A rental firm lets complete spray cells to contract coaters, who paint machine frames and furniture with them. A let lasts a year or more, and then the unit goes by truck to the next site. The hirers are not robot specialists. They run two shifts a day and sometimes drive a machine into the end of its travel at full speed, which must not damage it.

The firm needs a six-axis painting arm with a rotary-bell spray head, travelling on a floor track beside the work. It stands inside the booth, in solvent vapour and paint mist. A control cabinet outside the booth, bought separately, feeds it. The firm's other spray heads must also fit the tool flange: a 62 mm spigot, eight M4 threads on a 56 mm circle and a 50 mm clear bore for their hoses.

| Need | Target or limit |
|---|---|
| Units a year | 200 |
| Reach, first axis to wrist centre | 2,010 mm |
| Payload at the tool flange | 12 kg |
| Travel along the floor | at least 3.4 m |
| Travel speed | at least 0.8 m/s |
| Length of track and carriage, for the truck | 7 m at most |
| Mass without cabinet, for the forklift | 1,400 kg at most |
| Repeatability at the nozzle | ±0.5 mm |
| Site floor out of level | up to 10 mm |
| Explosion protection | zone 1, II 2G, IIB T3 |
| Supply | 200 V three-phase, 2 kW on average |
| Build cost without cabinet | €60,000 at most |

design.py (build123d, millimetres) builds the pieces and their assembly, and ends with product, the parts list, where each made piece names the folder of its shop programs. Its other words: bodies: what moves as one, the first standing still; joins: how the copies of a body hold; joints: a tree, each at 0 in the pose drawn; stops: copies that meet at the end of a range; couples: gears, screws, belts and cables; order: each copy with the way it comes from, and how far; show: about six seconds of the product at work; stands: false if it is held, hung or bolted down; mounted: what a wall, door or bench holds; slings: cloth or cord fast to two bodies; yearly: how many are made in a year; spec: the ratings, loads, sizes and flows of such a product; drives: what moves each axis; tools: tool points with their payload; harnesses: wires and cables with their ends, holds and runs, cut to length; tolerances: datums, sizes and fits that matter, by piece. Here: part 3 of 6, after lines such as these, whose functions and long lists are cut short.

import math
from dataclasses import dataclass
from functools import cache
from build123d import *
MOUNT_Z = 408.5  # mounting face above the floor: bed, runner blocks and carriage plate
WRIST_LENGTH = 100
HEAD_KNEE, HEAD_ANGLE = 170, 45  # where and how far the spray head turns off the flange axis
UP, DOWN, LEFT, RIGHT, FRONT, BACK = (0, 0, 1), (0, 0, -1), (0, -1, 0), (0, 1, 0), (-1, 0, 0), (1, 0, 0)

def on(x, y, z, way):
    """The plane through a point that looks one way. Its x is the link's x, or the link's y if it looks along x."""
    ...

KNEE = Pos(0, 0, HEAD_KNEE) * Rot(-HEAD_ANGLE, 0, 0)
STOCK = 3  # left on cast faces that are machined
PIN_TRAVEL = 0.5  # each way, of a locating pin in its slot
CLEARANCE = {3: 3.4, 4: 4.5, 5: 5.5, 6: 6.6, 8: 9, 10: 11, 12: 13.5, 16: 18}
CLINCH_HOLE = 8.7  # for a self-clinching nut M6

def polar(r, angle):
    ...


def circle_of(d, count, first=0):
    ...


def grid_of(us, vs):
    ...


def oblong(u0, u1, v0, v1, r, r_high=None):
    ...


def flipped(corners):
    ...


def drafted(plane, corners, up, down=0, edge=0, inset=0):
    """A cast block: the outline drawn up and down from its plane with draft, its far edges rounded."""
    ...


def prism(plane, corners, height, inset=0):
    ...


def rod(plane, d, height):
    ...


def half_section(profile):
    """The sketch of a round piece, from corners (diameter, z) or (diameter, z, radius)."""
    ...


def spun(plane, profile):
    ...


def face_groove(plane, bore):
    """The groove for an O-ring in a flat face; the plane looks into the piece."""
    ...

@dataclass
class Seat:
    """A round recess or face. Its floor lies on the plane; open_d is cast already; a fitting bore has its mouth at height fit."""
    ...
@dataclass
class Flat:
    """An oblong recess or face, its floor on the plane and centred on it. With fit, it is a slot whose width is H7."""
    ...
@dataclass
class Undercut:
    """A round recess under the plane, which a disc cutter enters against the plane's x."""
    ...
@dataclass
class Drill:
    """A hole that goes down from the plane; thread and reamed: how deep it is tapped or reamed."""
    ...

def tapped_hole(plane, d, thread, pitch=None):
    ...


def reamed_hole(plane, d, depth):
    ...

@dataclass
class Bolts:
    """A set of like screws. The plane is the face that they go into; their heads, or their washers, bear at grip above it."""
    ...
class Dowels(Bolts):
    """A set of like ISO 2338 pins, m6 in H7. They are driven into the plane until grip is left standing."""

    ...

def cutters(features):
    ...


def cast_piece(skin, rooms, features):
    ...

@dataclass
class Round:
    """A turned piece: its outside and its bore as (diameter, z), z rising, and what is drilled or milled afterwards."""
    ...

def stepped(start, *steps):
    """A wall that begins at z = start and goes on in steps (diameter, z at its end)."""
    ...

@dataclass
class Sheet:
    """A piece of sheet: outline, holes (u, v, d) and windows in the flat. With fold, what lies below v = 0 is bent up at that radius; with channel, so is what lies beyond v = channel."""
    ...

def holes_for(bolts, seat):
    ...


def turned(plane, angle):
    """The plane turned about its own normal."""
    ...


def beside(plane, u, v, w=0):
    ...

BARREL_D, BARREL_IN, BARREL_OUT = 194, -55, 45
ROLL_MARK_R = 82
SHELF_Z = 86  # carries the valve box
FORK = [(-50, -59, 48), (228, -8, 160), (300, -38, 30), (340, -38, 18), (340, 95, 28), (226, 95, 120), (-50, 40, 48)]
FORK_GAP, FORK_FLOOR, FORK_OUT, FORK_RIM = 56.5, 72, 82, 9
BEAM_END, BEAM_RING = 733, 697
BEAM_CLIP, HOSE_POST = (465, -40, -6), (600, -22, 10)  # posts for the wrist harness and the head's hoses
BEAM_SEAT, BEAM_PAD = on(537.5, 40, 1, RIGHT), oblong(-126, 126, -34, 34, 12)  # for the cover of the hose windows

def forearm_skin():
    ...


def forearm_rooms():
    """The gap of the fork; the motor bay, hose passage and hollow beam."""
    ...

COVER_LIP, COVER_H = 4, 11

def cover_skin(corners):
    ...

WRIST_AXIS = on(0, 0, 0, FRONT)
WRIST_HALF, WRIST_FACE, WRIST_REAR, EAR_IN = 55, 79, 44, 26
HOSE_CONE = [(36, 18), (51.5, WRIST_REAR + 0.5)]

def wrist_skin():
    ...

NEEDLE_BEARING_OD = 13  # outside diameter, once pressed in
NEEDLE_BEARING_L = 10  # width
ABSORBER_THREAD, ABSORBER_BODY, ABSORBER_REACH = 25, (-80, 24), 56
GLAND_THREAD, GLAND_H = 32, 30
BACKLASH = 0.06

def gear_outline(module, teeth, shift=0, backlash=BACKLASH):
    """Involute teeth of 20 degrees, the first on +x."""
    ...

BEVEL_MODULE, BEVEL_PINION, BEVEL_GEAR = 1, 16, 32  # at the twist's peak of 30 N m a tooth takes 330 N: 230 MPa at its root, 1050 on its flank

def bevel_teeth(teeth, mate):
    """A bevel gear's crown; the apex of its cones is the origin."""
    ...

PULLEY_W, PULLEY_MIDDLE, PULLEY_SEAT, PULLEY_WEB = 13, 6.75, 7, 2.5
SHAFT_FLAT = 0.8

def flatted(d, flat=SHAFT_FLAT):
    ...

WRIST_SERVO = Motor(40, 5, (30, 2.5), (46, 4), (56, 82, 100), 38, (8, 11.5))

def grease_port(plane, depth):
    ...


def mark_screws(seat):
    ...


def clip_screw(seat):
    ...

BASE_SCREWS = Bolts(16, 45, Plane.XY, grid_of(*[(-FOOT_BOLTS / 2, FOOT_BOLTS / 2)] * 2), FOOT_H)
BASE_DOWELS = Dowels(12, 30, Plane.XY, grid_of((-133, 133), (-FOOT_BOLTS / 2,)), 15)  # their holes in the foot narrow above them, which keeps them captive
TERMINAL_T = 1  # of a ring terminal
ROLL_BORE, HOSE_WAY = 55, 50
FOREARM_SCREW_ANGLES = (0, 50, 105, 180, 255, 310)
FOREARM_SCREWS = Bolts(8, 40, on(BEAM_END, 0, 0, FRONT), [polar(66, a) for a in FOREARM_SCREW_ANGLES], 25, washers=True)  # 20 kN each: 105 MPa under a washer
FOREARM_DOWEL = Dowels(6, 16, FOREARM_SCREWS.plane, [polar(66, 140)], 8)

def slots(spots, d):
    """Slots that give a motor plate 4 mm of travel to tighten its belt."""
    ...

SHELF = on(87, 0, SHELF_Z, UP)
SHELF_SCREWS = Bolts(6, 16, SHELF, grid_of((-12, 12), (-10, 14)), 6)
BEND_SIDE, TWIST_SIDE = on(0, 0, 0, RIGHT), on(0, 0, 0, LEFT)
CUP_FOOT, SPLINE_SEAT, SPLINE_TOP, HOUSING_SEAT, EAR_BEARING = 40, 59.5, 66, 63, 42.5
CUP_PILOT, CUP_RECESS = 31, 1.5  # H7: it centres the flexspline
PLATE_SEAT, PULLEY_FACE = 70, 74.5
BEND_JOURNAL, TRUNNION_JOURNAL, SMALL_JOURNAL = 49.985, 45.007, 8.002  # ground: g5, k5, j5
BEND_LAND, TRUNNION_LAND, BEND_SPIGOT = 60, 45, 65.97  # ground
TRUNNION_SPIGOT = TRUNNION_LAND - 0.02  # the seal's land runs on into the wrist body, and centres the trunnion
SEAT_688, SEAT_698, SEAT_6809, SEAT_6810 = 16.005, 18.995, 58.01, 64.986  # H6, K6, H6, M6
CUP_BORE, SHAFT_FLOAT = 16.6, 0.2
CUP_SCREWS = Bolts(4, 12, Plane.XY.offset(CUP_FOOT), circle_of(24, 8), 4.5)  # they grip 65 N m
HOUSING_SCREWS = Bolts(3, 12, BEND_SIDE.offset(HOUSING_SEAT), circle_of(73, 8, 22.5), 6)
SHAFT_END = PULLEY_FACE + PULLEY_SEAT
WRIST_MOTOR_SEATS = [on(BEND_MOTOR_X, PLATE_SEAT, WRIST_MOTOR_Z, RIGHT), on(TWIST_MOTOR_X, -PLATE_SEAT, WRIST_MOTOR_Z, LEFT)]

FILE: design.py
PLATE_SCREWS = [Bolts(4, 10, seat, grid_of((-14, 14), (-26.5, 26.5)), 4, "Button screw") for seat in WRIST_MOTOR_SEATS]
WRIST_MOTOR_PLATE = Sheet(PLATE_SCREWS[0].grip, oblong(-22, 22, -31.5, 31.5, 4), [(0, 0, 30.3)], slots(PLATE_SCREWS[0].spots, CLEARANCE[4]), WRIST_SERVO.screws(Plane.XY, 10).tapped())
COVER_SPOTS = [(-46, 0), (-8, -45), (66, -33), (144, -19), (222, -9), (300, -33), (335, -14), (335, 58), (296, 90.5), (219, 89), (140, 73), (64, 58), (-12, 43)]
COVER_SEATS = [TWIST_SIDE.offset(FORK_OUT), BEND_SIDE.offset(FORK_OUT)]
COVER_SCREWS = [Bolts(4, 12, seat, [(u, side * v) for u, v in COVER_SPOTS], COVER_LIP, "Button screw") for seat, side in zip(COVER_SEATS, (1, -1))]
WRIST_CLIP, HOSE_CLIP = turned(on(*BEAM_CLIP, RIGHT), 90), turned(on(*HOSE_POST, RIGHT), -90)
BEAM_SCREWS = Bolts(4, 10, BEAM_SEAT, grid_of((-116, 0, 116), (-23, 23)), 2, "Button screw")
BEAM_COVER = Sheet(BEAM_SCREWS.grip, oblong(-124, 124, -32, 32, 10), holes_for(BEAM_SCREWS, BEAM_SEAT))
FOREARM_MARK = turned(on(BEAM_END - 11, 0, ROLL_MARK_R, UP), -90)
BEND_ZERO = beside(TWIST_SIDE, -40, -22)  # at the bend's zero a 4 mm pin passes through the cheek into the wrist body
TRUNNION_BEARING, RING_FLOAT = 63, 1  # the outer ring stands this far off the floor of its bore
TRUNNION_SEAL = TWIST_SIDE.offset(61).reverse()  # its lip faces the mist in the fork's gap, and the trunnion enters from its back
SHIM_SEAT, SHIM_T = TWIST_SIDE.offset(TRUNNION_BEARING + 7), 0.5  # the retainer pushes the outer ring in by the shim, which is peeled from 1 mm until the wrist has just no end play
RETAINER_SCREWS = Bolts(3, 8, SHIM_SEAT.offset(SHIM_T), circle_of(68, 6, 30), 2, "Button screw")
BEARING_RETAINER = Sheet(RETAINER_SCREWS.grip, oblong(-38.5, 38.5, -38.5, 38.5, 38.4), [(0, 0, 53), *holes_for(RETAINER_SCREWS, RETAINER_SCREWS.plane)])
FORK_BORES = [Seat(BEND_SIDE.offset(HOUSING_SEAT), 80, 11, fit=11), Seat(BEND_SIDE.offset(FORK_GAP - 1), 66, 7.5, fit=7.5), Seat(TWIST_SIDE.offset(TRUNNION_BEARING - RING_FLOAT), SEAT_6809, 7.5 + RING_FLOAT, fit=7.5 + RING_FLOAT)]  # honed in line
SCALLOP_D, SCALLOP_R, SCALLOP_STOCK = 50, 81.5, 2
SCREW_SEATS = [Undercut(beside(turned(FOREARM_SCREWS.plane, a), SCALLOP_R, 0, FOREARM_SCREWS.grip).reverse(), SCALLOP_D, 5) for a in FOREARM_SCREW_ANGLES]
FOREARM_CUTS = [*(Flat(on(145, seat.origin.Y, 20, tuple(seat.z_dir)), 500, 180, 2) for seat in COVER_SEATS), *(Flat(seat, 50, 64, 6, 4) for seat in WRIST_MOTOR_SEATS),
                Seat(BEND_SIDE.offset(74), 82, 10), Seat(RETAINER_SCREWS.plane, 78, 4), *FORK_BORES, *HOUSING_SCREWS.tapped(through=7),
                *RETAINER_SCREWS.tapped(), Seat(TWIST_SIDE.offset(FORK_GAP - 1), 55, 7.5 - RING_FLOAT, fit=7.5 - RING_FLOAT),
                *(hole for screws in PLATE_SCREWS + COVER_SCREWS for hole in screws.tapped()), *clip_screw(WRIST_CLIP).tapped(), *clip_screw(HOSE_CLIP).tapped(),
                Flat(BEAM_SEAT, 256, 90, 2, 10), *BEAM_SCREWS.tapped(through=11),
                Seat(on(BEAM_END, 0, 0, BACK), 154, STOCK, 56), Seat(on(BEAM_END - 4, 0, 0, BACK), 100, 4, 56, fit=4),
                *SCREW_SEATS, *(Drill(plane.reverse(), CLEARANCE[8], FOREARM_SCREWS.grip + 2) for plane in FOREARM_SCREWS.planes(0)), *FOREARM_DOWEL.sockets(), reamed_hole(BEND_ZERO.offset(FORK_OUT), 4, FORK_OUT - FORK_GAP + 1)]
FORK_PORTS = [on(x, way[1] * FORK_FLOOR, z, way) for way in (LEFT, RIGHT) for x, z in ((40, 36), (264, 2))]  # to screw it down on the router
# Purge air enters at the rear of the motor bay, passes the motors, and leaves by a vent at the far end of each belt pocket. Covers, screws and the harness in the bay seal are bedded airtight
VENT_PORTS, PLUGGED_PORT, SWITCH_PORT = FORK_PORTS[::2], FORK_PORTS[1], FORK_PORTS[3]
FOREARM_TAPS = mark_screws(FOREARM_MARK).tapped() + [tapped_hole(port, 10, 18, 1) for port in FORK_PORTS]


def screw_pockets():
    """Cast scallops for the heads of the forearm's screws, with stock on their floors."""
    return [rod(seat.plane.reverse().offset(SCALLOP_STOCK), SCALLOP_D, 56) for seat in SCREW_SEATS]


def make_forearm():
    return cast_piece(forearm_skin(), [*forearm_rooms(), screw_pockets()], FOREARM_CUTS + FOREARM_TAPS)


def cover_cuts(side):
    return [Flat(on(145, 20 - 40 * side, 0, DOWN), 500, 180, 2), *(Drill(plane.reverse(), CLEARANCE[4], COVER_LIP + 1) for plane in COVER_SCREWS[side].planes(0, COVER_SEATS[side]))]


def make_left_cover():
    return cast_piece(cover_skin(FORK), [], cover_cuts(0))


def make_right_cover():
    with BuildPart() as cover:
        mirror(make_left_cover(), Plane.XZ)
    return cover.part


def make_beam_cover():
    return BEAM_COVER.part()


def make_bearing_retainer():
    return BEARING_RETAINER.part()


def make_wrist_motor_plate():
    return WRIST_MOTOR_PLATE.part()


# ---------------------------------------------------------------- twist joint: z runs from the wrist centre to the tool
SPUR_MODULE, PINION_TEETH, RING_TEETH, SPUR_SHIFT = 0.8, 13, 89, 0.4

SPUR_BACKLASH = 0.016  # off each gear's teeth. The pair is lapped, and the eccentric ring closes its mesh to 0.01 at the tightest place: 1 to 3 arcmin at the flange
LAY_OFFSET = SPUR_MODULE * (PINION_TEETH + RING_TEETH) / 2
LAY_AXIS = beside(WRIST_AXIS, -LAY_OFFSET, 0)
LAY_BEARINGS, LAY_END, LAY_CAP = (19, 51), 10, -33  # at the peak of 30 N m the ball bearing takes 0.35 kN and the needle bearing 1.2
LAY_JOURNAL, SLEEVE_L = 8.995, 7  # ground, h5
LAY_SCREW = Bolts(3, 8, on(0, 0, LAY_END, DOWN), [(0, 0)], 3)
SLEEVE_D, SLEEVE_GROOVE, END_COVER_D = 18.96, 18, 20
TRUNNION_FOOT, PINION_BEARINGS = WRIST_HALF - 2, (59, PULLEY_FACE - 6)  # at the peak the inner bearing takes 0.64 kN
LAY_SET_SCREW = on(SLEEVE_L / 2 - LAY_BEARINGS[0], -TRUNNION_FOOT, 0, LEFT)
BEVEL_POCKET = Flat(beside(TWIST_SIDE, -1.5, 0, 24), 18, 36, TRUNNION_FOOT - 24, 4)  # the bevel gear goes in from the side, and the trunnion closes it
GEAR_FROM, GEAR_TO, REAR_SEAL, FRONT_SEAL = 63.5, 74, 54, 91
FLANGE_BEARING, FLANGE_BEARING_D, FLANGE_SHOULDER = 76, 90, 89  # its outer ring lies in the eccentric ring, and centres the flange housing
NOSE_GAP, NOSE_RIM = 0.3, 94  # the flange housing stands off the wrist body on sealant, so its screws clamp the split outer ring and the eccentric ring under it
ECCENTRIC, ECCENTRIC_D, ECCENTRIC_FOOT = 0.15, 94, FLANGE_BEARING - 1  # turned by its notch, the ring moves the ring gear up to 0.15 toward or from the pinion
ECCENTRIC_SEAT = beside(WRIST_AXIS, 0, -ECCENTRIC)
FLANGE_LANDS, GEAR_SEAT, FLANGE_JOURNAL = (55, 64), 58.05, 60.005  # ground; the ring gear's press fit carries 110 N m
FLANGE_TAIL, TAIL_D, TAIL_CONE = 52, 52, 3.5  # the flange enters its rear seal unseen and against the lip, which this cone opens
RING_BORE = 58
PINION_FACE = (GEAR_FROM - 1, GEAR_TO + 0.5)
TRUNNION_SCREWS = Bolts(4, 25, TWIST_SIDE.offset(TRUNNION_FOOT), [polar(19, a) for a in (-137, -48, 48, 137)], TRUNNION_BEARING + 7 - TRUNNION_FOOT)
NOSE_SCREWS = Bolts(4, 25, WRIST_AXIS.offset(WRIST_FACE), circle_of(102, 6, 30), NOSE_RIM - WRIST_FACE)
TOOL_SCREWS = Bolts(4, 70, Plane.XY, circle_of(56, 8), 64)  # tool flange: 50 bore, 62 spigot, 8 x M4 on 56
CLOCKING = 22.5
TOOL_DOWEL = Dowels(4, 10, on(0, 0, 0, DOWN), [polar(28, -CLOCKING)], 4)  # it stands in the head's adapter, which leaves the flange's face clear for other heads
TWIST_TICKS = [Flat(beside(turned(Plane.XY, CLOCKING), 43, 0, 96.4), 8, 2.2, 0.6, 1), Flat(beside(turned(Plane.XY, CLOCKING), 32, 0, -0.5).reverse(), 6, 2.2, 1.5, 1)]  # they meet at the twist's zero
WRIST_PORTS = [on(-66, 0, way[2] * 71, way) for way in (UP, DOWN)]
TRUNNION = Round(stepped(TRUNNION_FOOT, (TRUNNION_SPIGOT, 61.5), (48, TRUNNION_BEARING), (TRUNNION_JOURNAL, TRUNNION_BEARING + 7), (29, PULLEY_FACE)),
                 stepped(TRUNNION_FOOT, (29, 58), (SEAT_698, PINION_BEARINGS[0] + 6), (16, PINION_BEARINGS[1]), (SEAT_698, PULLEY_FACE)), TRUNNION_SCREWS.clear(TWIST_SIDE), 0.3)
FLANGE_HOUSING = Round([(110, WRIST_FACE + NOSE_GAP), (110, NOSE_RIM), (92, NOSE_RIM), (86, 97)], stepped(WRIST_FACE + NOSE_GAP, (FLANGE_BEARING_D, FLANGE_SHOULDER), (80, FLANGE_SHOULDER + 0.5), (70, FRONT_SEAL), (74, 97)),
                       [*NOSE_SCREWS.clear(WRIST_AXIS), TWIST_TICKS[0]], 0.3)
ECCENTRIC_BLANK = Round(stepped(ECCENTRIC_FOOT, (ECCENTRIC_D - 0.01, WRIST_FACE)), stepped(ECCENTRIC_FOOT, (80, FLANGE_BEARING), (FLANGE_BEARING_D - 0.5, WRIST_FACE)),
                        [Flat(on(0, 1 - ECCENTRIC_D / 2, WRIST_FACE - 1, UP), 3.2, 8, 1, 1.5)], 0.2)
TOOL_FLANGE = Round([(TAIL_D, FLANGE_TAIL), *stepped(FLANGE_TAIL + TAIL_CONE, (FLANGE_LANDS[0], GEAR_FROM), (GEAR_SEAT, FLANGE_BEARING), (FLANGE_JOURNAL, FLANGE_SHOULDER), (FLANGE_LANDS[1], 97.5), (62, WRIST_LENGTH))],
                    stepped(FLANGE_TAIL, (HOSE_WAY, WRIST_LENGTH)), TOOL_SCREWS.tapped(Plane.XY.offset(-WRIST_LENGTH)) + TOOL_DOWEL.sockets(Plane.XY.offset(-WRIST_LENGTH)), 0.2)
RING_BLANK = Round(stepped(GEAR_FROM, (SPUR_MODULE * (RING_TEETH + 2 - 2 * SPUR_SHIFT), GEAR_TO), (67, FLANGE_BEARING)), stepped(GEAR_FROM, (RING_BORE, FLANGE_BEARING)), edge=0.2)
PINION_BLANK = Round(stepped(LAY_END, (SMALL_JOURNAL, LAY_BEARINGS[0] + 6), (LAY_JOURNAL, PINION_FACE[0] - 2), (8.8, PINION_FACE[0]), (SPUR_MODULE * (PINION_TEETH + 2 + 2 * SPUR_SHIFT), PINION_FACE[1])), edge=0.2,
                     features=[*LAY_SCREW.tapped(), Flat(on(4 - SHAFT_FLAT, 0, LAY_END + 3.5, BACK), 24, 10, 1, 3)])
LAY_SLEEVE = Round(stepped(LAY_BEARINGS[0] - SLEEVE_L, (SLEEVE_D, LAY_BEARINGS[0] - 5.2), (SLEEVE_GROOVE, LAY_BEARINGS[0] - 1.8), (SLEEVE_D, LAY_BEARINGS[0])), stepped(LAY_BEARINGS[0] - SLEEVE_L, (15.5, LAY_BEARINGS[0])), edge=0.3)
LAY_BORES = [Drill(LAY_AXIS.offset(LAY_BEARINGS[1] + NEEDLE_BEARING_L), NEEDLE_BEARING_OD - 0.02, NEEDLE_BEARING_L, flat=True, bored=True),
             Drill(LAY_AXIS.offset(LAY_END).reverse(), SEAT_698, LAY_BEARINGS[0] + 6 - LAY_END, flat=True, bored=True)]  # honed in line
LAY_RELIEF = Drill(LAY_AXIS.offset(LAY_BEARINGS[0] + 6).reverse(), 16, 1, flat=True)  # the shoulder bears on the outer ring alone
WRIST_CUTS = [Flat(WRIST_AXIS.offset(WRIST_FACE), 230, 160, 2), Seat(ECCENTRIC_SEAT.offset(ECCENTRIC_FOOT), ECCENTRIC_D, 4, 46, fit=4), Seat(WRIST_AXIS.offset(61), 78, 14, 46), Seat(WRIST_AXIS.offset(REAR_SEAL), 65, 7, 46, fit=7),
              Seat(WRIST_AXIS.offset(50), 57, 4, 46), Seat(WRIST_AXIS.offset(WRIST_REAR - 1), 51, 7, 46), *NOSE_SCREWS.tapped(),
              Drill(LAY_AXIS.offset(WRIST_FACE), 11, 56), Seat(LAY_BORES[0].plane, 14, 18),
              Drill(LAY_AXIS.offset(-40).reverse(), END_COVER_D, 40 + LAY_END, flat=True, bored=True), *LAY_BORES, LAY_RELIEF,
              *(Flat(on(-20, way[1] * WRIST_HALF, 0, way), 230, 110, 4) for way in (LEFT, RIGHT)),
              Seat(BEND_SIDE.offset(WRIST_HALF - 4), 70, 4, fit=4), Seat(BEND_SIDE.offset(EAR_BEARING), SEAT_6810, 8.5, fit=8.5), Seat(BEND_SIDE.offset(CUP_FOOT + CUP_RECESS), 58, 1),
              Seat(BEND_SIDE.offset(CUP_FOOT), CUP_PILOT, CUP_RECESS, fit=CUP_RECESS), Seat(BEND_SIDE.offset(CUP_FOOT - 5 - SHAFT_FLOAT), SEAT_688, 5 + SHAFT_FLOAT, fit=5 + SHAFT_FLOAT), Seat(BEND_SIDE.offset(CUP_FOOT - 6), 13, 1), reamed_hole(BEND_ZERO.offset(WRIST_HALF), 4, 6),
              *(tapped_hole(beside(BEND_SIDE, u, v, CUP_FOOT), CUP_SCREWS.d, 9) for u, v in CUP_SCREWS.spots),
              Seat(TRUNNION_SCREWS.plane, TRUNNION_LAND, 2, fit=2), BEVEL_POCKET, *TRUNNION_SCREWS.tapped(), tapped_hole(LAY_SET_SCREW, 3, 4),
              *(cut for port in WRIST_PORTS for cut in (Drill(port.offset(2), 15, 2, flat=True), *grease_port(port, 34)))]


def toothed(blank, module, teeth, shift, start, end, backlash=BACKLASH):
    """The turned blank with the gaps between its teeth cut away."""
    with BuildPart() as gear:
        add(blank.part())
        with BuildSketch(Plane.XY.offset(start)):
            Circle(module * (teeth / 2 + 3))
            add(gear_outline(module, teeth, shift, backlash), mode=Mode.SUBTRACT)
        extrude(amount=end - start, mode=Mode.SUBTRACT)
    return gear.part


def wrist_rooms():
    """The bore, and the cone that leads the hoses past the bevel gear's pocket."""
    return [spun(WRIST_AXIS, [(0, HOSE_CONE[0][1]), *HOSE_CONE, (46, HOSE_CONE[1][1]), (46, WRIST_FACE + 3), (0, WRIST_FACE + 3)])]


def make_wrist_body():
    return cast_piece(wrist_skin(), wrist_rooms(), WRIST_CUTS)


def make_trunnion():
    return TRUNNION.part()


def make_flange_housing():
    return FLANGE_HOUSING.part()


def make_eccentric_ring():
    with BuildPart() as ring:
        add(ECCENTRIC_BLANK.part())
        add(rod(on(0, ECCENTRIC, FLANGE_BEARING, UP), FLANGE_BEARING_D, 4), mode=Mode.SUBTRACT)
    return ring.part


def make_tool_flange():
    return TOOL_FLANGE.part()


def make_ring_gear():
    return toothed(RING_BLANK, SPUR_MODULE, RING_TEETH, -SPUR_SHIFT, GEAR_FROM, GEAR_TO, SPUR_BACKLASH)


def make_pinion_shaft():
    return toothed(PINION_BLANK, SPUR_MODULE, PINION_TEETH, SPUR_SHIFT, *PINION_FACE, SPUR_BACKLASH)


def make_layshaft_sleeve():
    return LAY_SLEEVE.part()


def make_bevel_gear():
    with BuildPart() as gear:
        add(bevel_teeth(BEVEL_GEAR, BEVEL_PINION))
        add(rod(Plane.XY.offset(7), 14, 11))
        add(rod(Plane.XY.offset(7), 11, LAY_BEARINGS[0] - 7))
        extrude(Plane.XY.offset(LAY_END) * flatted(8.02), 8, mode=Mode.SUBTRACT)
        add([rod(Plane.XY.offset(LAY_END + 8), 8.02, 8), *cutters(LAY_SCREW.clear(sunk=1))], mode=Mode.SUBTRACT)
    return gear.part


def make_bevel_pinion():
    with BuildPart() as pinion:
        add(bevel_teeth(BEVEL_PINION, BEVEL_GEAR).moved(Pos(0, 0, LAY_OFFSET) * Rot(0, 0, 180 / BEVEL_PINION)))
        add(Round(stepped(PINION_BEARINGS[0] - 2, (11, PINION_BEARINGS[0]), (SMALL_JOURNAL, PULLEY_FACE)), edge=0.2).part())
        extrude(Plane.XY.offset(PULLEY_FACE - 1) * flatted(8), PULLEY_SEAT + 1)
        add(rod(Plane.XY.offset(SHAFT_END - 8), 3, 8), mode=Mode.SUBTRACT)
    return pinion.part


# ---------------------------------------------------------------- spray head: z runs from the tool flange, or on from the knee
HEAD_THREAD, HEAD_PITCH = 88, 2
NECK_END, KNEE_START, KNEE_END, SHROUD_SHOULDER = 75, 95, 38, 95
DRAW_UP = 1  # both ring nuts end this far short of a shoulder, so their threads clamp the knee and the turbine's flange
NUT_END, COUPLING_END = KNEE_START - DRAW_UP, SHROUD_SHOULDER - DRAW_UP
SPIGOT_D, SPIGOT_L, KNEE_D, KNEE_BORE, KNEE_BEND = 80, 20, 92, 72, 70
TURBINE_BACK, TURBINE_FLANGE, BELL_HUB, NOZZLE_END = 58, 75, 156.5, 176
NOSE_D, NOSE_END = 52, 151  # wider than the cup, so the shroud comes off over it and frees the spindle's flats
HEAD_BUNDLE, ARM_CONDUIT = 22, 35
DOWEL_D, DOWEL_L = 5, 16
KNEE_SOCKET = DOWEL_D + 0.2
HEAD_DOWELS = [turned(on(*polar(27, a), NECK_END, UP), a) for a in (22.5, 157.5)]  # the first centres the knee in a hole, the second clocks it in a slot
NOSE_RING, SHROUD_SEAT = 147, on(0, 0, TURBINE_FLANGE, DOWN)  # two O-rings close the shaping air's chamber
# The hoses pass the adapter's bore freely, and the turbine's spent air leaves round them through the hollow wrist
HEAD_ADAPTER = Round(stepped(-2, (65, 67), (85, NECK_END)), stepped(-2, (62.1, 0), (46, 50)) + stepped(58, (42, NECK_END)), edge=0.3, features=[
    *TOOL_SCREWS.clear(sunk=NECK_END - TOOL_SCREWS.grip), *(reamed_hole(seat, DOWEL_D, DOWEL_L / 2) for seat in HEAD_DOWELS), *TOOL_DOWEL.seats(), TWIST_TICKS[1]])
UNION_NUT = Round(stepped(60, (100, NUT_END)), stepped(60, (66, 67), (89, NECK_END), (HEAD_THREAD, NUT_END)), edge=1)
THREAD_RING = Round(stepped(0, (HEAD_THREAD, SPIGOT_L)), stepped(0, (SPIGOT_D + 0.2, 8), (SPIGOT_D + 2, 12), (SPIGOT_D + 0.2, SPIGOT_L)))  # the epoxy sets as a key in its groove
COUPLING_RING = Round([(102, KNEE_END), (102, 42), (96, 50), (96, COUPLING_END)], stepped(KNEE_END, (HEAD_THREAD, COUPLING_END)))
SHROUD = Round([*stepped(TURBINE_FLANGE, (HEAD_THREAD, 91), (85, SHROUD_SHOULDER)), (92, SHROUD_SHOULDER), (90, 132), (84, 146), (71, 152), (69, NOZZLE_END)], [(72, TURBINE_FLANGE), (72, 134), (67, 142), *stepped(142, (NOSE_D + 0.1, NOSE_END), (54, NOZZLE_END))],
               [hole for u, v in circle_of(61, 24) for hole in (Drill(on(u, v, NOZZLE_END, UP), 1.2, 9), Drill(on(u, v, 142, DOWN), 2.5, 27))])  # 300 l/min of shaping air at 0.5 bar
BELL_FACE = [(14, 176.5), (49, 183)]  # the cone on which the paint runs out to the edge
BELL_TAPER = [(16.6, 163), (17.9, BELL_HUB)]  # 1 in 5: it centres the cup, and the thread only draws it on
BELL_THREAD = Drill(on(0, 0, BELL_HUB, DOWN), 14, 17, 13, 1, flat=True)
PAINT_HOLES = [Drill(on(u, v, BELL_FACE[0][1], UP), 1.2, 3.5) for u, v in circle_of(11.7, 12, 15)]  # the jet strikes the cup's web and is flung through these
BELL_CUP = Round([(23, BELL_HUB), (23, 164), (50, 179), (50, 183)], features=[BELL_THREAD, *PAINT_HOLES], edge=0.2)  # balanced on its taper to 0.03 g mm (G 2.5)
TURBINE_PORTS = {line: on(*polar(28.5, a), TURBINE_BACK - 12, DOWN) for line, a in (("turbine", 180), ("shaping", 0), ("brake", 90), ("speed", 270), ("earth", 45))}
VALVE_PORTS = {line: on(u, v, TURBINE_BACK - 28, DOWN) for line, (u, v) in zip(("paint", "trigger", "dump", "dump pilot", "wash", "wash pilot"), circle_of(24, 6, 30))}


def make_head_adapter():
    return HEAD_ADAPTER.part()


def make_union_nut():
    return UNION_NUT.part()


def make_thread_ring():
    return THREAD_RING.part()


def make_coupling_ring():
    return COUPLING_RING.part()


def make_air_shroud():
    return SHROUD.part()


def make_bell_cup():
    with BuildPart() as cup:
        add(BELL_CUP.part())
        revolve(half_section([(0, BELL_FACE[0][1]), *BELL_FACE, (0, BELL_FACE[1][1])]), Axis.Z, mode=Mode.SUBTRACT)
        revolve(half_section([(0, BELL_HUB), *BELL_TAPER[::-1], (0, BELL_TAPER[0][1])]), Axis.Z, mode=Mode.SUBTRACT)
    return cup.part


def make_head_knee():
    spigots = on(0, 0, KNEE_START, DOWN), Plane(KNEE).offset(KNEE_END)  # for the thread rings
    with BuildPart() as knee:
        with BuildLine() as centre:
            FilletPolyline((0, 0, NECK_END), (0, 0, HEAD_KNEE), (KNEE * Pos(0, 0, TURBINE_BACK)).position, radius=KNEE_BEND)
        with BuildSketch(Plane.XY.offset(NECK_END)):
            Circle(KNEE_D / 2)
            Circle(KNEE_BORE / 2, mode=Mode.SUBTRACT)
        sweep(path=centre.line)
        with BuildSketch(*spigots):
            Circle(KNEE_D / 2 + 1)
            Circle(SPIGOT_D / 2, mode=Mode.SUBTRACT)
        extrude(amount=SPIGOT_L + 1, mode=Mode.SUBTRACT)
        add([spun(plane, [(SPIGOT_D - 2, 9), (SPIGOT_D + 1, 7.5), (SPIGOT_D + 1, 12.5), (SPIGOT_D - 2, 11)]) for plane in spigots], mode=Mode.SUBTRACT)
        add([prism(seat, oblong(-6, 10.5, -6, 6, 1), 13) for seat in HEAD_DOWELS])
        with BuildSketch(on(*HEAD_DOWELS[0].origin, UP)):
            Circle(KNEE_SOCKET / 2)
        with BuildSketch(on(*HEAD_DOWELS[1].origin, UP)):
            SlotCenterToCenter(2 * PIN_TRAVEL, KNEE_SOCKET)
        extrude(amount=DOWEL_L / 2 + 0.3, mode=Mode.SUBTRACT)
    return knee.part


def make_turbine_housing():
    """Air turbine with the paint tube along its axis, drive and brake nozzles, a window for the speed fibre, an earth tab and two exhaust ports"""
    ports = {line: port.reverse() for line, port in TURBINE_PORTS.items()}
    with BuildPart() as housing:
        add(Round(stepped(TURBINE_BACK, (84, TURBINE_FLANGE), (NOSE_D, NOSE_RING - 1.4), (NOSE_D - 3, NOSE_RING + 1.4), (NOSE_D, NOSE_END)), edge=0.2).part())
        add([face_groove(SHROUD_SEAT, 76), *(rod(on(u, v, TURBINE_BACK, UP), 7, 22) for u, v in circle_of(34, 2, 135))], mode=Mode.SUBTRACT)
        add([rod(port, 6 if line == "earth" else 12, 13) for line, port in ports.items()])
        revolve(half_section([(5, 78), (42, 78), (42, 90), (20.1, 90), (20.1, 153), (5, 153)]), Axis.Z, mode=Mode.SUBTRACT)
        add(rod(Plane.XY.offset(150), 5, 22))
        add([rod(Plane.XY.offset(TURBINE_BACK), 12, 10), rod(Plane.XY.offset(TURBINE_BACK), 2, 120), rod(ports["shaping"], 4, 40)], mode=Mode.SUBTRACT)
        with PolarLocations(0, 3, 90, 270):
            add([rod(ports["shaping"], 5, 24), rod(on(28.5, 0, 68, FRONT), 4, 11), rod(on(18, 0, 66, UP), 4, 13)], mode=Mode.SUBTRACT)
    return housing.part


def make_turbine_rotor():
    thread_start = BELL_TAPER[0][1]
    nose = [(18, BELL_HUB - 0.5), BELL_TAPER[0], *stepped(thread_start, (BELL_THREAD.d, thread_start + 5.5), (BELL_THREAD.drill - 0.1, 171.5))]
    with BuildPart() as rotor:
        add(Round(stepped(79, (40, 89.9), (20, BELL_HUB - 0.5)) + nose, stepped(79, (5.4, 171.5)), edge=0.2).part())
        with BuildSketch(Plane.XY.offset(79)):  # buckets
            with PolarLocations(20, 16):
                Circle(2.5)
        extrude(amount=7, mode=Mode.SUBTRACT)
        with Locations([(x, 0, NOSE_END + 2.5) for x in (-10.5, 10.5)]):  # flats, 17 across
            Box(4, 20, 4, mode=Mode.SUBTRACT)
    return rotor.part


def make_needle_valve():
    """Paint, dump and wash needles in one body: the paint line is flushed past the seat to the dump hose, and the cup with solvent"""
    with BuildPart() as valve:
        add(Round(stepped(TURBINE_BACK - 24, (36, TURBINE_BACK - 6), (24, TURBINE_BACK), (12, TURBINE_BACK + 10)), edge=0.2).part())
        add([rod(port.reverse(), 9, 5) for port in VALVE_PORTS.values()])
    return valve.part


# ---------------------------------------------------------------- valve box: z runs from its back to its lid
BOX = on(114, BARREL_IN, 171, LEFT)
BOX_L, BOX_W, BOX_H, BOX_BACK = 218, 160, 80, 7
BOX_LID_SCREWS = Bolts(4, 10, BOX.offset(BOX_H), grid_of((-99, 0, 99), (-70, 70)), 2, "Button screw")
BOX_SCREWS = Bolts(5, 12, BOX, grid_of((-39, -15), (-56, -24)), BOX_BACK)
BOX_INLET, BOX_OUTLET = on(BOX_L / 2 - 2, 0, 42, BACK), on(72, 32, 0, DOWN)
# A cast wall parts the valve island from all that carries paint or solvent. The island bleeds 10 l/min of clean air, which holds its own side at 1.5 mbar,
# passes the purge hole in the wall seal, sweeps the wet side and leaves by the drains, of which one lies low at any tilt. Its valves exhaust outside
WALL_U, WALL_V, WALL_T = 16, -6, 8
DRY_SIDE = oblong(-103, WALL_U - WALL_T / 2, WALL_V + 2, 74, 8)
WET_SIDE = [(-103, -74, 8), (101, -74, 8), (101, 74, 8), (WALL_U + WALL_T / 2, 74, 8), (WALL_U + WALL_T / 2, WALL_V - 2, 12), (-103, WALL_V - 2, 8)]
NOTCH = [(5, 16, 4), (58, 16, 4), (61, BOX_H, 0), (2, BOX_H, 0)]  # the lid wedges the wall seal into it
SEAL_SEAT, PURGE_HOLE = on(WALL_U - WALL_T / 2, 0, 0, BACK), (33, 72, 4)
BOX_DRAINS = [(-94, -17), (-84, -66), (-19, -66), (84, -66), (93, -55), (93, 56), (29, 66)]
ISLAND, REGULATOR = beside(BOX, -66, 33, BOX_BACK), beside(BOX, -66, -41, BOX_BACK)
EXHAUST, EXHAUST_L = on(0, 0, -BOX_BACK, DOWN), 14  # the silencer screws through the box's back into the island
DEVICE_SCREWS = [Bolts(4, 10, ISLAND, [(-27, -20), (-27, 20)], 4), Bolts(4, 10, REGULATOR, [(-27, -12), (-27, 12)], 4)]
ISLAND_PORTS = {line: on(24, v, w, BACK) for line, v, w in (("turbine", -21, 54), ("shaping", -7, 54), ("brake", 7, 54), ("trigger", 21, 54), ("flow", -21, 40), ("dump pilot", -7, 40), ("wash pilot", 7, 40),
                                                            ("speed", 21, 40), ("air", -18, 20), ("coils", 1, 20), ("earth", 19, 24))}
ISLAND_LINES = {"turbine": 8, "shaping": 8, "brake": 4, "trigger": 4, "flow": 4, "dump pilot": 4, "wash pilot": 4, "speed": 2.2, "air": 10, "coils": 7, "earth": 2}  # across
REGULATOR_PORTS = {line: on(26, v, w, BACK) for line, v, w in (("paint feed", -7, 37), ("dump feed", -21, 37), ("wash feed", 7, 37), ("flow", 21, 37), ("paint", -14, 51), ("dump", 0, 51), ("wash", 14, 51))}
SEAL_HOLES = {line: (*tuple(BOX.to_local_coords(ISLAND.from_local_coords(port.origin)))[1:], ISLAND_LINES[line]) for line, port in ISLAND_PORTS.items()}
WALL_SEAL = Sheet(WALL_T, NOTCH, features=[Drill(on(v, w, WALL_T, UP), d, WALL_T + 1) for v, w, d in (*SEAL_HOLES.values(), PURGE_HOLE)])
BOX_CUTS = [Flat(on(0, 0, 0, DOWN), 330, 180, 2), Flat(Plane.XY.offset(BOX_H), 330, 180, 2), *BOX_LID_SCREWS.tapped(BOX), *BOX_SCREWS.clear(BOX),
            *(tapped_hole(plane.reverse(), 4, BOX_BACK + 2) for screws in DEVICE_SCREWS for plane in screws.planes(-BOX_BACK, BOX)),
            Drill(BOX_INLET.offset(2), 52, 2, flat=True), tapped_hole(BOX_INLET, GLAND_THREAD, 12, 1.5), tapped_hole(BOX_OUTLET, GLAND_THREAD, BOX_BACK + 3, 1.5),
            *(Drill(on(u, v, 0, DOWN), 6, BOX_BACK + 2) for u, v in BOX_DRAINS), Drill(Plane(BOX.location.inverse() * ISLAND.location * EXHAUST.location), CLEARANCE[10], BOX_BACK + 2)]
BOX_LID = Sheet(2, oblong(-107, 107, -78, 78, 4), holes_for(BOX_LID_SCREWS, BOX))
BRACKET_SEAT = Plane((SHELF.origin.X, BARREL_IN, SHELF_Z + 14), x_dir=FRONT, z_dir=RIGHT)
BOX_BRACKET = Sheet(SHELF_SCREWS.grip, oblong(-25, 25, -81, 59, 5), features=SHELF_SCREWS.clear(BRACKET_SEAT) + BOX_SCREWS.tapped(BRACKET_SEAT, 6), fold=8)


def valve_box_skin():
    with BuildPart() as skin:
        add(drafted(Plane.XY.offset(-2), oblong(-BOX_L / 2, BOX_L / 2, -BOX_W / 2, BOX_W / 2, 6), BOX_H + 4))
        with BuildPart(mode=Mode.SUBTRACT):
            add([drafted(on(0, 0, BOX_H + 2, DOWN), flipped(side), BOX_H + 2 - BOX_BACK, edge=3) for side in (DRY_SIDE, WET_SIDE)])
            add(prism(SEAL_SEAT.offset(-WALL_T), [*NOTCH[:3], (NOTCH[2][0] + 0.2, BOX_H + 3, 0), (NOTCH[3][0] - 0.2, BOX_H + 3, 0), NOTCH[3]], 3 * WALL_T))
            for u, v in BOX_LID_SCREWS.spots:
                add(drafted(on(1.04 * u, 1.06 * v, 0, UP), oblong(-12, 12, -12, 12, 7), BOX_H + 3), mode=Mode.SUBTRACT)
            add(drafted(Plane.XY, oblong(-4, WALL_U + 3, 62.5, 80, 1), BOX_H + 3), mode=Mode.SUBTRACT)  # joins the wall to the screw boss beside it
    return skin.part


def make_valve_box():
    return cast_piece(valve_box_skin(), [], BOX_CUTS)


def make_valve_box_lid():
    return BOX_LID.part()


def make_wall_seal():
    return WALL_SEAL.part()


def make_silencer():
    with BuildPart() as silencer:
        with BuildSketch():
            RegularPolygon(7, 6, major_radius=False)
        extrude(amount=4)
        revolve(half_section([(0, 18), (6, 18), (6, -EXHAUST_L), (10, -EXHAUST_L), (10, 0), (12, 4), (10, 21, 1), (0, 21)]), Axis.Z)
        add(rod(Plane.XY, 6, 4), mode=Mode.SUBTRACT)
    return silencer.part


def make_valve_box_bracket():
    return BOX_BRACKET.part()


def make_valve_island():
    with BuildPart() as island:
        add(prism(Plane.XY, oblong(-32, 18, -28, 28, 3), 4))
        add(prism(Plane.XY, oblong(-22, 20, -33, 33, 2), 46))
        add([prism(on(0, v, 46, UP), oblong(-21.5, 19.5, -6.5, 6.5, 1), 16) for v in (-21, -7, 7, 21)])
        add([rod(port.reverse(), 11, 6) for port in ISLAND_PORTS.values()])
        add([*cutters(DEVICE_SCREWS[0].clear(ISLAND)), rod(Plane.XY, 10, 9)], mode=Mode.SUBTRACT)
    return island.part


def make_paint_regulator():
    """Pilot air from the valve island sets the flow; its manifold passes the solvent and dump lines through."""
    with BuildPart() as regulator:
        add(prism(Plane.XY, oblong(-32, 18, -18, 18, 3), 4))
        add(prism(Plane.XY, oblong(-21, 21, -27.5, 27.5, 1), 58))
        revolve(half_section([(0, 0), (40, 0), (40, 62), (30, 66), (0, 66)]), Axis.Z)
        add([rod(port.reverse(), 11, 6) for port in REGULATOR_PORTS.values()])
        add(cutters(DEVICE_SCREWS[1].clear(REGULATOR)), mode=Mode.SUBTRACT)
    return regulator.part


# ---------------------------------------------------------------- floor track, along y
BED_FROM, BED_TO = -800, 5100
TRAVEL = (0, 3800)
SLEEPER_T, BEAM_W, BEAM_H, BEAM_WALL, BED_W = 18, 200, 300, 8, 280
BED_STOCK, BED_T = 25, 21.5  # as it is welded on, and after milling and grinding, which take out the weldment's bow and twist
BED_Z = SLEEPER_T + BEAM_H + BED_T
BED_TOP = Plane.XY.offset(BED_Z)
# The bed is three weldments, each short enough to be milled. They are shimmed into line at their flanges and screwed together, and then ground and drilled as one
BED_PLATES, SPLICE_T, BEAM_Z = ("Bed plate", "Middle bed plate", "Far bed plate"), 20, SLEEPER_T + BEAM_H / 2
MODULE_PITCH = (BED_TO - BED_FROM + 2 * SPLICE_T) // len(BED_PLATES)
BEAM_L, BEAM_STARTS = MODULE_PITCH - 2 * SPLICE_T, range(BED_FROM, BED_TO, MODULE_PITCH)
SPLICES = [on(0, start - SPLICE_T, BEAM_Z, way) for start in BEAM_STARTS[1:] for way in (LEFT, RIGHT)]
SPLICE_SCREWS = [Bolts(12, 40, seat, [(u, v * math.copysign(1, u)) for u, v in grid_of((-120, 120), (-40, 120))], SPLICE_T) for seat in SPLICES]  # four go in from each side
SLEEPERS = [start + y for start in BEAM_STARTS for y in (100, BEAM_L / 2, BEAM_L - 100)]
RAIL_X, RAIL_FROM, RAIL_L, RAIL_PITCH = 68, -290, 2240, 80  # profile rail, size 30, two lengths a side
BED_PLATE_ENDS = [(max(start - SPLICE_T + 0.5, BED_FROM + 10), min(start + BEAM_L + SPLICE_T - 0.5, BED_TO - 10)) for start in BEAM_STARTS]
BLOCK_H, BLOCK_YS = 45, (-125, 300)
RAIL_SCREWS = [Bolts(8, 25, beside(BED_TOP, x, start), [(0, y) for y in range(RAIL_PITCH // 2, RAIL_L, RAIL_PITCH)], 14) for x, start in grid_of((-RAIL_X, RAIL_X), (RAIL_FROM, RAIL_FROM + RAIL_L))]
RAIL_W, BLOCK_W = 28, 60
# Each rail length is pushed against a row of pins before it is screwed down, and so are the two runner blocks on the rack's side
RAIL_PINS = [Dowels(6, 16, screws.plane, [(-math.copysign(RAIL_W / 2 + 3, screws.plane.origin.X), y) for y in range(20, RAIL_L, 550)], 5) for screws in RAIL_SCREWS]
PLATE_STOCK, PLATE_T, PLATE_SHAPE = 25, 24, oblong(-222, 240, -200, 490, 4)  # ground on both faces
BLOCK_PINS = Dowels(6, 16, on(RAIL_X + BLOCK_W / 2 + 3, 0, -PLATE_T, DOWN), [(0, v - y) for y in BLOCK_YS for v in (-25, 25)], 5)
TRACK_ZERO = (-115, 400)  # at the track's zero an 8 mm pin drops through the carriage into the bed
BLOCK_SCREWS = [Bolts(8, 25, on(x, y, -PLATE_T, UP), grid_of((-20, 20), (-20, 20)), PLATE_T - 9) for x, y in grid_of((-RAIL_X, RAIL_X), BLOCK_YS)]
DRIVE = on(160, 400, 0, UP)
GEARBOX_H, GEARBOX_SHAFT = 268, 28
GEARBOX_SCREWS = Bolts(10, 30, DRIVE, circle_of(165, 4, 45), 14, washers=True)
# The gearbox's pilot slides in a window toward the rack. The jack screw sets the mesh at the track's tightest place, and backs the pilot when the flange is screwed down
GEARBOX_PILOT, GEARBOX_PILOT_L, GEARBOX_HOLES, MESH_TRAVEL = 80, 16, 13.5, 1.5
DRIVE_WINDOW = Flat(DRIVE.offset(-0.5), GEARBOX_PILOT + 2 * MESH_TRAVEL, GEARBOX_PILOT, PLATE_T + 0.5, 10)
JACK, JACK_L = on(PLATE_SHAPE[1][0], DRIVE.origin.Y, -9, BACK), 50
RACK_MODULE, TRACK_TEETH, RACK_TEETH, RACK_H = 3, 20, 210, 30
RACK_PITCH = math.pi * RACK_MODULE
RACK_SEAT = on(DRIVE.origin.X - RACK_MODULE * TRACK_TEETH / 2, DRIVE.origin.Y - 11 * RACK_PITCH, BED_Z, UP)
RACK_SCREWS = [Bolts(8, 35, beside(RACK_SEAT, 0, k * RACK_TEETH * RACK_PITCH), [(-16, y) for y in range(52, 1950, 125)], 21) for k in range(2)]
# Each rack's back is pushed against a row of pins. Lengthwise it is free: a gauge rack across the joint sets the pitch before its 16 screws are tightened, which grip 40 kN
RACK_PINS = [Dowels(6, 16, screws.plane, [(RACK_MODULE - RACK_H - 3, y) for y in range(20, 1980, 485)], 5) for screws in RACK_SCREWS]
RACK_SHORT = 0.2  # at each end
TRACK_DOG = on(0, 100, -PLATE_T, DOWN)
DOG_W, DOG_L, DOG_H = 72, 80, 34
TRACK_STOPS = [turned(on(0, TRACK_DOG.origin.Y + end + side * (DOG_L + ABSORBER_REACH), BED_Z, UP), 90 + 90 * side) for end, side in zip(TRAVEL, (-1, 1))]
TRACK_DOG_SCREWS, *TRACK_STOP_SCREWS = (Bolts(8, 35, seat, [(0, v) for v in (-30, 0, 30)], DOG_H - 9) for seat in (TRACK_DOG, *TRACK_STOPS))
TRACK_DOG_DOWELS, *TRACK_STOP_DOWELS = (Dowels(10, 24, seat, [(0, -15), (0, 15)], 12) for seat in (TRACK_DOG, *TRACK_STOPS))
DOG_POSITION = 0.02  # of the dog's pin holes and their mates: both pins take the buffers' blow, so neither has a slot
DOG_HOLES = TRACK_DOG_SCREWS.clear(TRACK_DOG, 9) + TRACK_DOG_DOWELS.sockets(TRACK_DOG)
ABSORBERS = [on(u, DOG_L / 2, DOG_H / 2, RIGHT) for u in (-20, 20)]
ABSORBER_HOLES = [tapped_hole(seat, ABSORBER_THREAD, DOG_L + 3, 1.5) for seat in ABSORBERS]
BELLOWS_W, BELLOWS_LOW, BELLOWS_TOP, PLEAT_DEPTH, PLEATS = 336, 45, 397, 20, 140
SLIDER_PLEATS = 10  # from one support frame to the next
FRAME_T = 4
FRAME_SEATS = [on(0, -200, -MOUNT_Z, LEFT), Plane((0, 490, -MOUNT_Z), x_dir=FRONT, z_dir=RIGHT)]
BELLOWS = {"Near": (BED_FROM, -200 - FRAME_T), "Far": (490 + FRAME_T, BED_TO)}
FRAME_SCREWS = [Bolts(6, 16, seat, [(u, MOUNT_Z - 6.5) for u in (-130, 0, 130)], FRAME_T) for seat in FRAME_SEATS]
CHAIN_X, CHAIN_W, CHAIN_H, CHAIN_R, CHAIN_START, CHAIN_BEND, CHAIN_END = 292, 104, 58, 150, -230, -310, 2500
TRAY_W, TRAY_H, TRAY_T, TRAY_FROM, TRAY_TO = 150, 40, 4, -775, 2600
TRAY_SEAT = on(CHAIN_X, 0, SLEEPER_T, UP)
CHAIN_ARM_SEAT, CHAIN_ARM_T = Plane.XY, 8
CHAIN_ARM_SCREWS = Bolts(8, 25, CHAIN_ARM_SEAT, grid_of((203, 228), (-184, -136)), CHAIN_ARM_T)
CHAIN_LOW = SLEEPER_T + TRAY_T
CHAIN_TOP = CHAIN_LOW + 2 * CHAIN_R + CHAIN_H
CAMBER_ROOM = MOUNT_Z - CHAIN_TOP  # the chain's upper end hangs on two spacers, so its upper run can rise
CHAIN_SEATS = [on(CHAIN_X, CHAIN_END + 15, CHAIN_LOW, UP), on(CHAIN_X, CHAIN_START + 15, CHAIN_TOP - MOUNT_Z, DOWN)]
CHAIN_SCREWS = [Bolts(6, length, seat.offset(-spacer), [(-60, 0), (60, 0)], 4 + spacer) for seat, length, spacer in zip(CHAIN_SEATS, (12, 40), (0, CAMBER_ROOM))]
SPACER_D, SPACER_HOLE = 22, Drill(Plane.XY.offset(CAMBER_ROOM), CLEARANCE[6], CAMBER_ROOM + 1)
BED_EARTH_SCREW = Bolts(6, 10, beside(CHAIN_SEATS[0], 57, 40), [(0, 0)], TERMINAL_T)
CHAIN_LANES = {"track": (-35, 18), "signal": (-14, 17), "power": (8, 19), "supply": (32, 22)}  # place and bore of each strain relief
CHAIN_BAND, CHAIN_DIVIDERS = 8, (-24.5, -3.5, 19.5)
SUPPLY_CLIPS = [turned(on(x, y, CHAIN_ARM_T, UP), 180) for x, y in ((420, -280), (426.5, -220))]
# The supply's swing loop lies in a tray that rides on the carriage, above the chain's way
LOOP_SEAT, LOOP_L, LOOP_W, LOOP_RIM = turned(on(110, -296, CHAIN_ARM_T, UP), -90), 590, 420, 36

LOOP_SCREWS = Bolts(6, 10, LOOP_SEAT, grid_of((14, 64), [LOOP_W / 2 + v for v in (-100, 0, 100)]), 3, "Button screw")
LOOP_TRAY = Sheet(LOOP_SCREWS.grip, [(0, 10, 3), (180, 10, 5), (180, -LOOP_RIM, 20), (LOOP_L, -LOOP_RIM, 15), (LOOP_L, LOOP_W + LOOP_RIM, 15), (180, LOOP_W + LOOP_RIM, 20), (180, LOOP_W - 10, 5), (0, LOOP_W - 10, 3)],
                  holes_for(LOOP_SCREWS, LOOP_SEAT), fold=4, channel=LOOP_W)
# Two skirts close the way cover's sides between the bellows frames
SIDE_SKIRT_XS, SIDE_SKIRT_T, SIDE_SKIRT_LOW = (-168, 203), 2, 65
CARRIAGE_MIDDLE, CARRIAGE_L = (PLATE_SHAPE[0][1] + PLATE_SHAPE[2][1]) / 2, PLATE_SHAPE[2][1] - PLATE_SHAPE[0][1]
SIDE_SKIRT_SEATS = [Plane((x, CARRIAGE_MIDDLE, -PLATE_T - 2 * SIDE_SKIRT_T), x_dir=along, z_dir=way) for x, along, way in zip(SIDE_SKIRT_XS, (RIGHT, LEFT), (FRONT, BACK))]
SIDE_SKIRT_SCREWS = [Bolts(6, 10, on(seat.offset(18).origin.X, CARRIAGE_MIDDLE, -PLATE_T, DOWN), [(0, v) for v in (-240, -80, 80, 240)], SIDE_SKIRT_T, "Button screw") for seat in SIDE_SKIRT_SEATS]
SIDE_SKIRT = Sheet(SIDE_SKIRT_T, oblong(0.5 - CARRIAGE_L / 2, CARRIAGE_L / 2 - 0.5, -30, MOUNT_Z + SIDE_SKIRT_SEATS[0].origin.Z - SIDE_SKIRT_LOW, 3), features=SIDE_SKIRT_SCREWS[0].clear(SIDE_SKIRT_SEATS[0]), fold=SIDE_SKIRT_T)

SLEEPER = Sheet(SLEEPER_T, oblong(-230, 425, -75, 75, 10), [(u, v, 22) for u, v in grid_of((-198, 193, 393), (-40, 40))], features=[tapped_hole(on(u, 0, SLEEPER_T, UP), 16, SLEEPER_T + 4) for u in (-198, 393)])
LEVELLER_L = 30  # set screws that level the bed before it is grouted and anchored
END_PLATE = Sheet(8, oblong(-BELLOWS_W / 2 - 2, BELLOWS_W / 2 + 2, SLEEPER_T - 10, BELLOWS_TOP + 4, 8), [(0, 170, 20)])
SPLICE_FLANGE = Sheet(SPLICE_T, oblong(2 - BED_W / 2, BED_W / 2 - 2, -BEAM_H / 2, BEAM_H / 2, 6), windows=[oblong(-75, 75, -125, 125, 20)],
                      features=SPLICE_SCREWS[0].clear(SPLICES[0]) + SPLICE_SCREWS[1].tapped(SPLICES[0]))
FRAME_WING = SIDE_SKIRT_XS[1] + SIDE_SKIRT_T
BELLOWS_FRAME = Sheet(FRAME_T, [(-170, BELLOWS_LOW, 4), (-145, BELLOWS_LOW, 4), (-145, 378, 6), (145, 378, 6), (145, BELLOWS_LOW, 4), (170, BELLOWS_LOW, 4), (170, SIDE_SKIRT_LOW, 4),
                                (FRAME_WING, SIDE_SKIRT_LOW, 4), (FRAME_WING, MOUNT_Z - 12, 4), (170, MOUNT_Z - 12, 4), (170, MOUNT_Z + 3, 4), (-170, MOUNT_Z + 3, 4)], holes_for(FRAME_SCREWS[0], FRAME_SEATS[0]))
CHAIN_ARM = Sheet(CHAIN_ARM_T, [(191, -375, 10), (465, -375, 10), (465, -200, 10), (290, -200, 20), (240, -123, 6), (191, -123, 6)], holes_for(CHAIN_ARM_SCREWS, CHAIN_ARM_SEAT),
                  features=[hole for screws in (CHAIN_SCREWS[1], LOOP_SCREWS, *map(clip_screw, SUPPLY_CLIPS)) for hole in screws.tapped(CHAIN_ARM_SEAT, CHAIN_ARM_T)])
TRAY_HOLES = [Drill(plane, CLINCH_HOLE, TRAY_T + 1) for screws in (CHAIN_SCREWS[0], BED_EARTH_SCREW) for plane in screws.planes(0, TRAY_SEAT)]
BED_HOLES = [hole for screws in RACK_SCREWS for hole in screws.tapped(through=BED_T + 1)] + [hole for screws in RAIL_SCREWS + TRACK_STOP_SCREWS for hole in screws.tapped()]
BED_HOLES += [*(hole for pins in RAIL_PINS + RACK_PINS + TRACK_STOP_DOWELS for hole in pins.seats()), reamed_hole(beside(BED_TOP, *TRACK_ZERO), 8, 12)]
BED_TIES = [[beside(BED_TOP, x, start + y) for x, y in grid_of((-128, 128), (600, BEAM_L - 600))] for start in BEAM_STARTS]  # tie rods hold a module down while it is milled
PLATE_SEAT_Z = Plane.XY.offset(-PLATE_T)
GUARD_SEAT = on(DRIVE.origin.X, DRIVE.origin.Y, -PLATE_T, DOWN)
GUARD_FOOT, WASHER_T = 6, 1.6
GUARD_SCREWS = Bolts(6, 16, GUARD_SEAT, [(10, -62), (10, 62)], GUARD_FOOT + WASHER_T)
# A brush on the guard sweeps and oils the rack's teeth; a lubricator on the carriage feeds it through plate and guard
BRUSH, BRUSH_STEM = on(8, 88, MOUNT_Z - PLATE_T - BED_Z - RACK_H / 2, FRONT), 10
OIL_WAY = beside(Plane.XY, 22, BRUSH.origin.Y)
OIL_PORT = on(*tuple(GUARD_SEAT.from_local_coords(OIL_WAY.origin))[:2], 0, UP)
CARRIAGE_PLATE = Sheet(PLATE_T, PLATE_SHAPE, windows=[[(DRIVE.origin.X + u, DRIVE.origin.Y + v, r) for u, v, r in oblong(-39, 39, -37, 37, 10)]], features=[
    DRIVE_WINDOW, Drill(beside(JACK, 0, PLATE_T), CLEARANCE[8], 20), tapped_hole(beside(JACK, 0, PLATE_T, -20), 8, 24), *grease_port(OIL_PORT.offset(PLATE_T), PLATE_T + 1),
    *BASE_SCREWS.tapped(PLATE_SEAT_Z, PLATE_T), *GEARBOX_SCREWS.tapped(PLATE_SEAT_Z),
    *(hole for screws in BLOCK_SCREWS for hole in screws.clear(PLATE_SEAT_Z, 9)), *TRACK_DOG_SCREWS.tapped(PLATE_SEAT_Z, PLATE_T), *CHAIN_ARM_SCREWS.tapped(PLATE_SEAT_Z, PLATE_T),
    *(hole for screws in (*FRAME_SCREWS, *SIDE_SKIRT_SCREWS, GUARD_SCREWS) for hole in screws.tapped(PLATE_SEAT_Z)),
    *(hole for pins in (BASE_DOWELS, BLOCK_PINS, TRACK_DOG_DOWELS) for hole in pins.seats(PLATE_SEAT_Z)), reamed_hole(on(*TRACK_ZERO, PLATE_T, UP), 8, PLATE_T + 1)])
PINION_BORE = GEARBOX_SHAFT - 0.02  # ground, and shrunk on over the key
TRACK_PINION = Round(stepped(0, (RACK_MODULE * (TRACK_TEETH + 2), RACK_H)), stepped(0, (PINION_BORE, RACK_H)))
KEYWAY_W, KEYWAY_TO = 8, 17.3  # DIN 6885


def make_sleeper():
    return SLEEPER.part()


def make_bed_beam():
    with BuildPart() as beam:
        with BuildSketch(on(0, 0, 0, RIGHT)):
            RectangleRounded(BEAM_W, BEAM_H, 2 * BEAM_WALL)
            RectangleRounded(BEAM_W - 2 * BEAM_WALL, BEAM_H - 2 * BEAM_WALL, BEAM_WALL, mode=Mode.SUBTRACT)
        extrude(amount=BEAM_L)
    return beam.part


def make_splice_flange():
    return SPLICE_FLANGE.part()


def bed_holes(module):
    start, end = BED_PLATE_ENDS[module]
    return [hole for hole in BED_HOLES if start < hole.plane.origin.Y < end]


def tie_holes(module):
    return [Drill(plane.offset(BED_STOCK - BED_T), CLEARANCE[8], BED_STOCK + 1) for plane in BED_TIES[module]]


def make_bed_plate(module=0):
    with BuildPart() as plate:
        add(prism(BED_TOP.offset(-BED_T), oblong(-BED_W / 2, BED_W / 2, *BED_PLATE_ENDS[module], 0), BED_T))
        add(cutters(tie_holes(module) + bed_holes(module)), mode=Mode.SUBTRACT)
    return plate.part


def make_middle_bed_plate():
    return make_bed_plate(1)


def make_far_bed_plate():
    return make_bed_plate(2)


def make_end_plate():
    return END_PLATE.part()


def make_chain_tray():
    with BuildPart() as tray:
        with BuildSketch(on(0, TRAY_FROM, 0, LEFT)):
            Rectangle(TRAY_W, TRAY_H, align=(Align.CENTER, Align.MIN))
            with Locations((0, TRAY_T)):
                Rectangle(TRAY_W - 2 * TRAY_T, TRAY_H, align=(Align.CENTER, Align.MIN), mode=Mode.SUBTRACT)
        extrude(amount=TRAY_FROM - TRAY_TO)
        add(cutters(TRAY_HOLES), mode=Mode.SUBTRACT)
    return tray.part


def make_carriage_plate():
    return CARRIAGE_PLATE.part()


def make_bellows_frame():
    return BELLOWS_FRAME.part()


def make_chain_arm():
    return CHAIN_ARM.part()


def make_chain_spacer():
    with BuildPart() as spacer:
        add(rod(Plane.XY, SPACER_D, CAMBER_ROOM))
        add(SPACER_HOLE.cutter(), mode=Mode.SUBTRACT)
    return spacer.part


def make_loop_tray():
    return LOOP_TRAY.part()


def make_side_skirt():
    return SIDE_SKIRT.part()
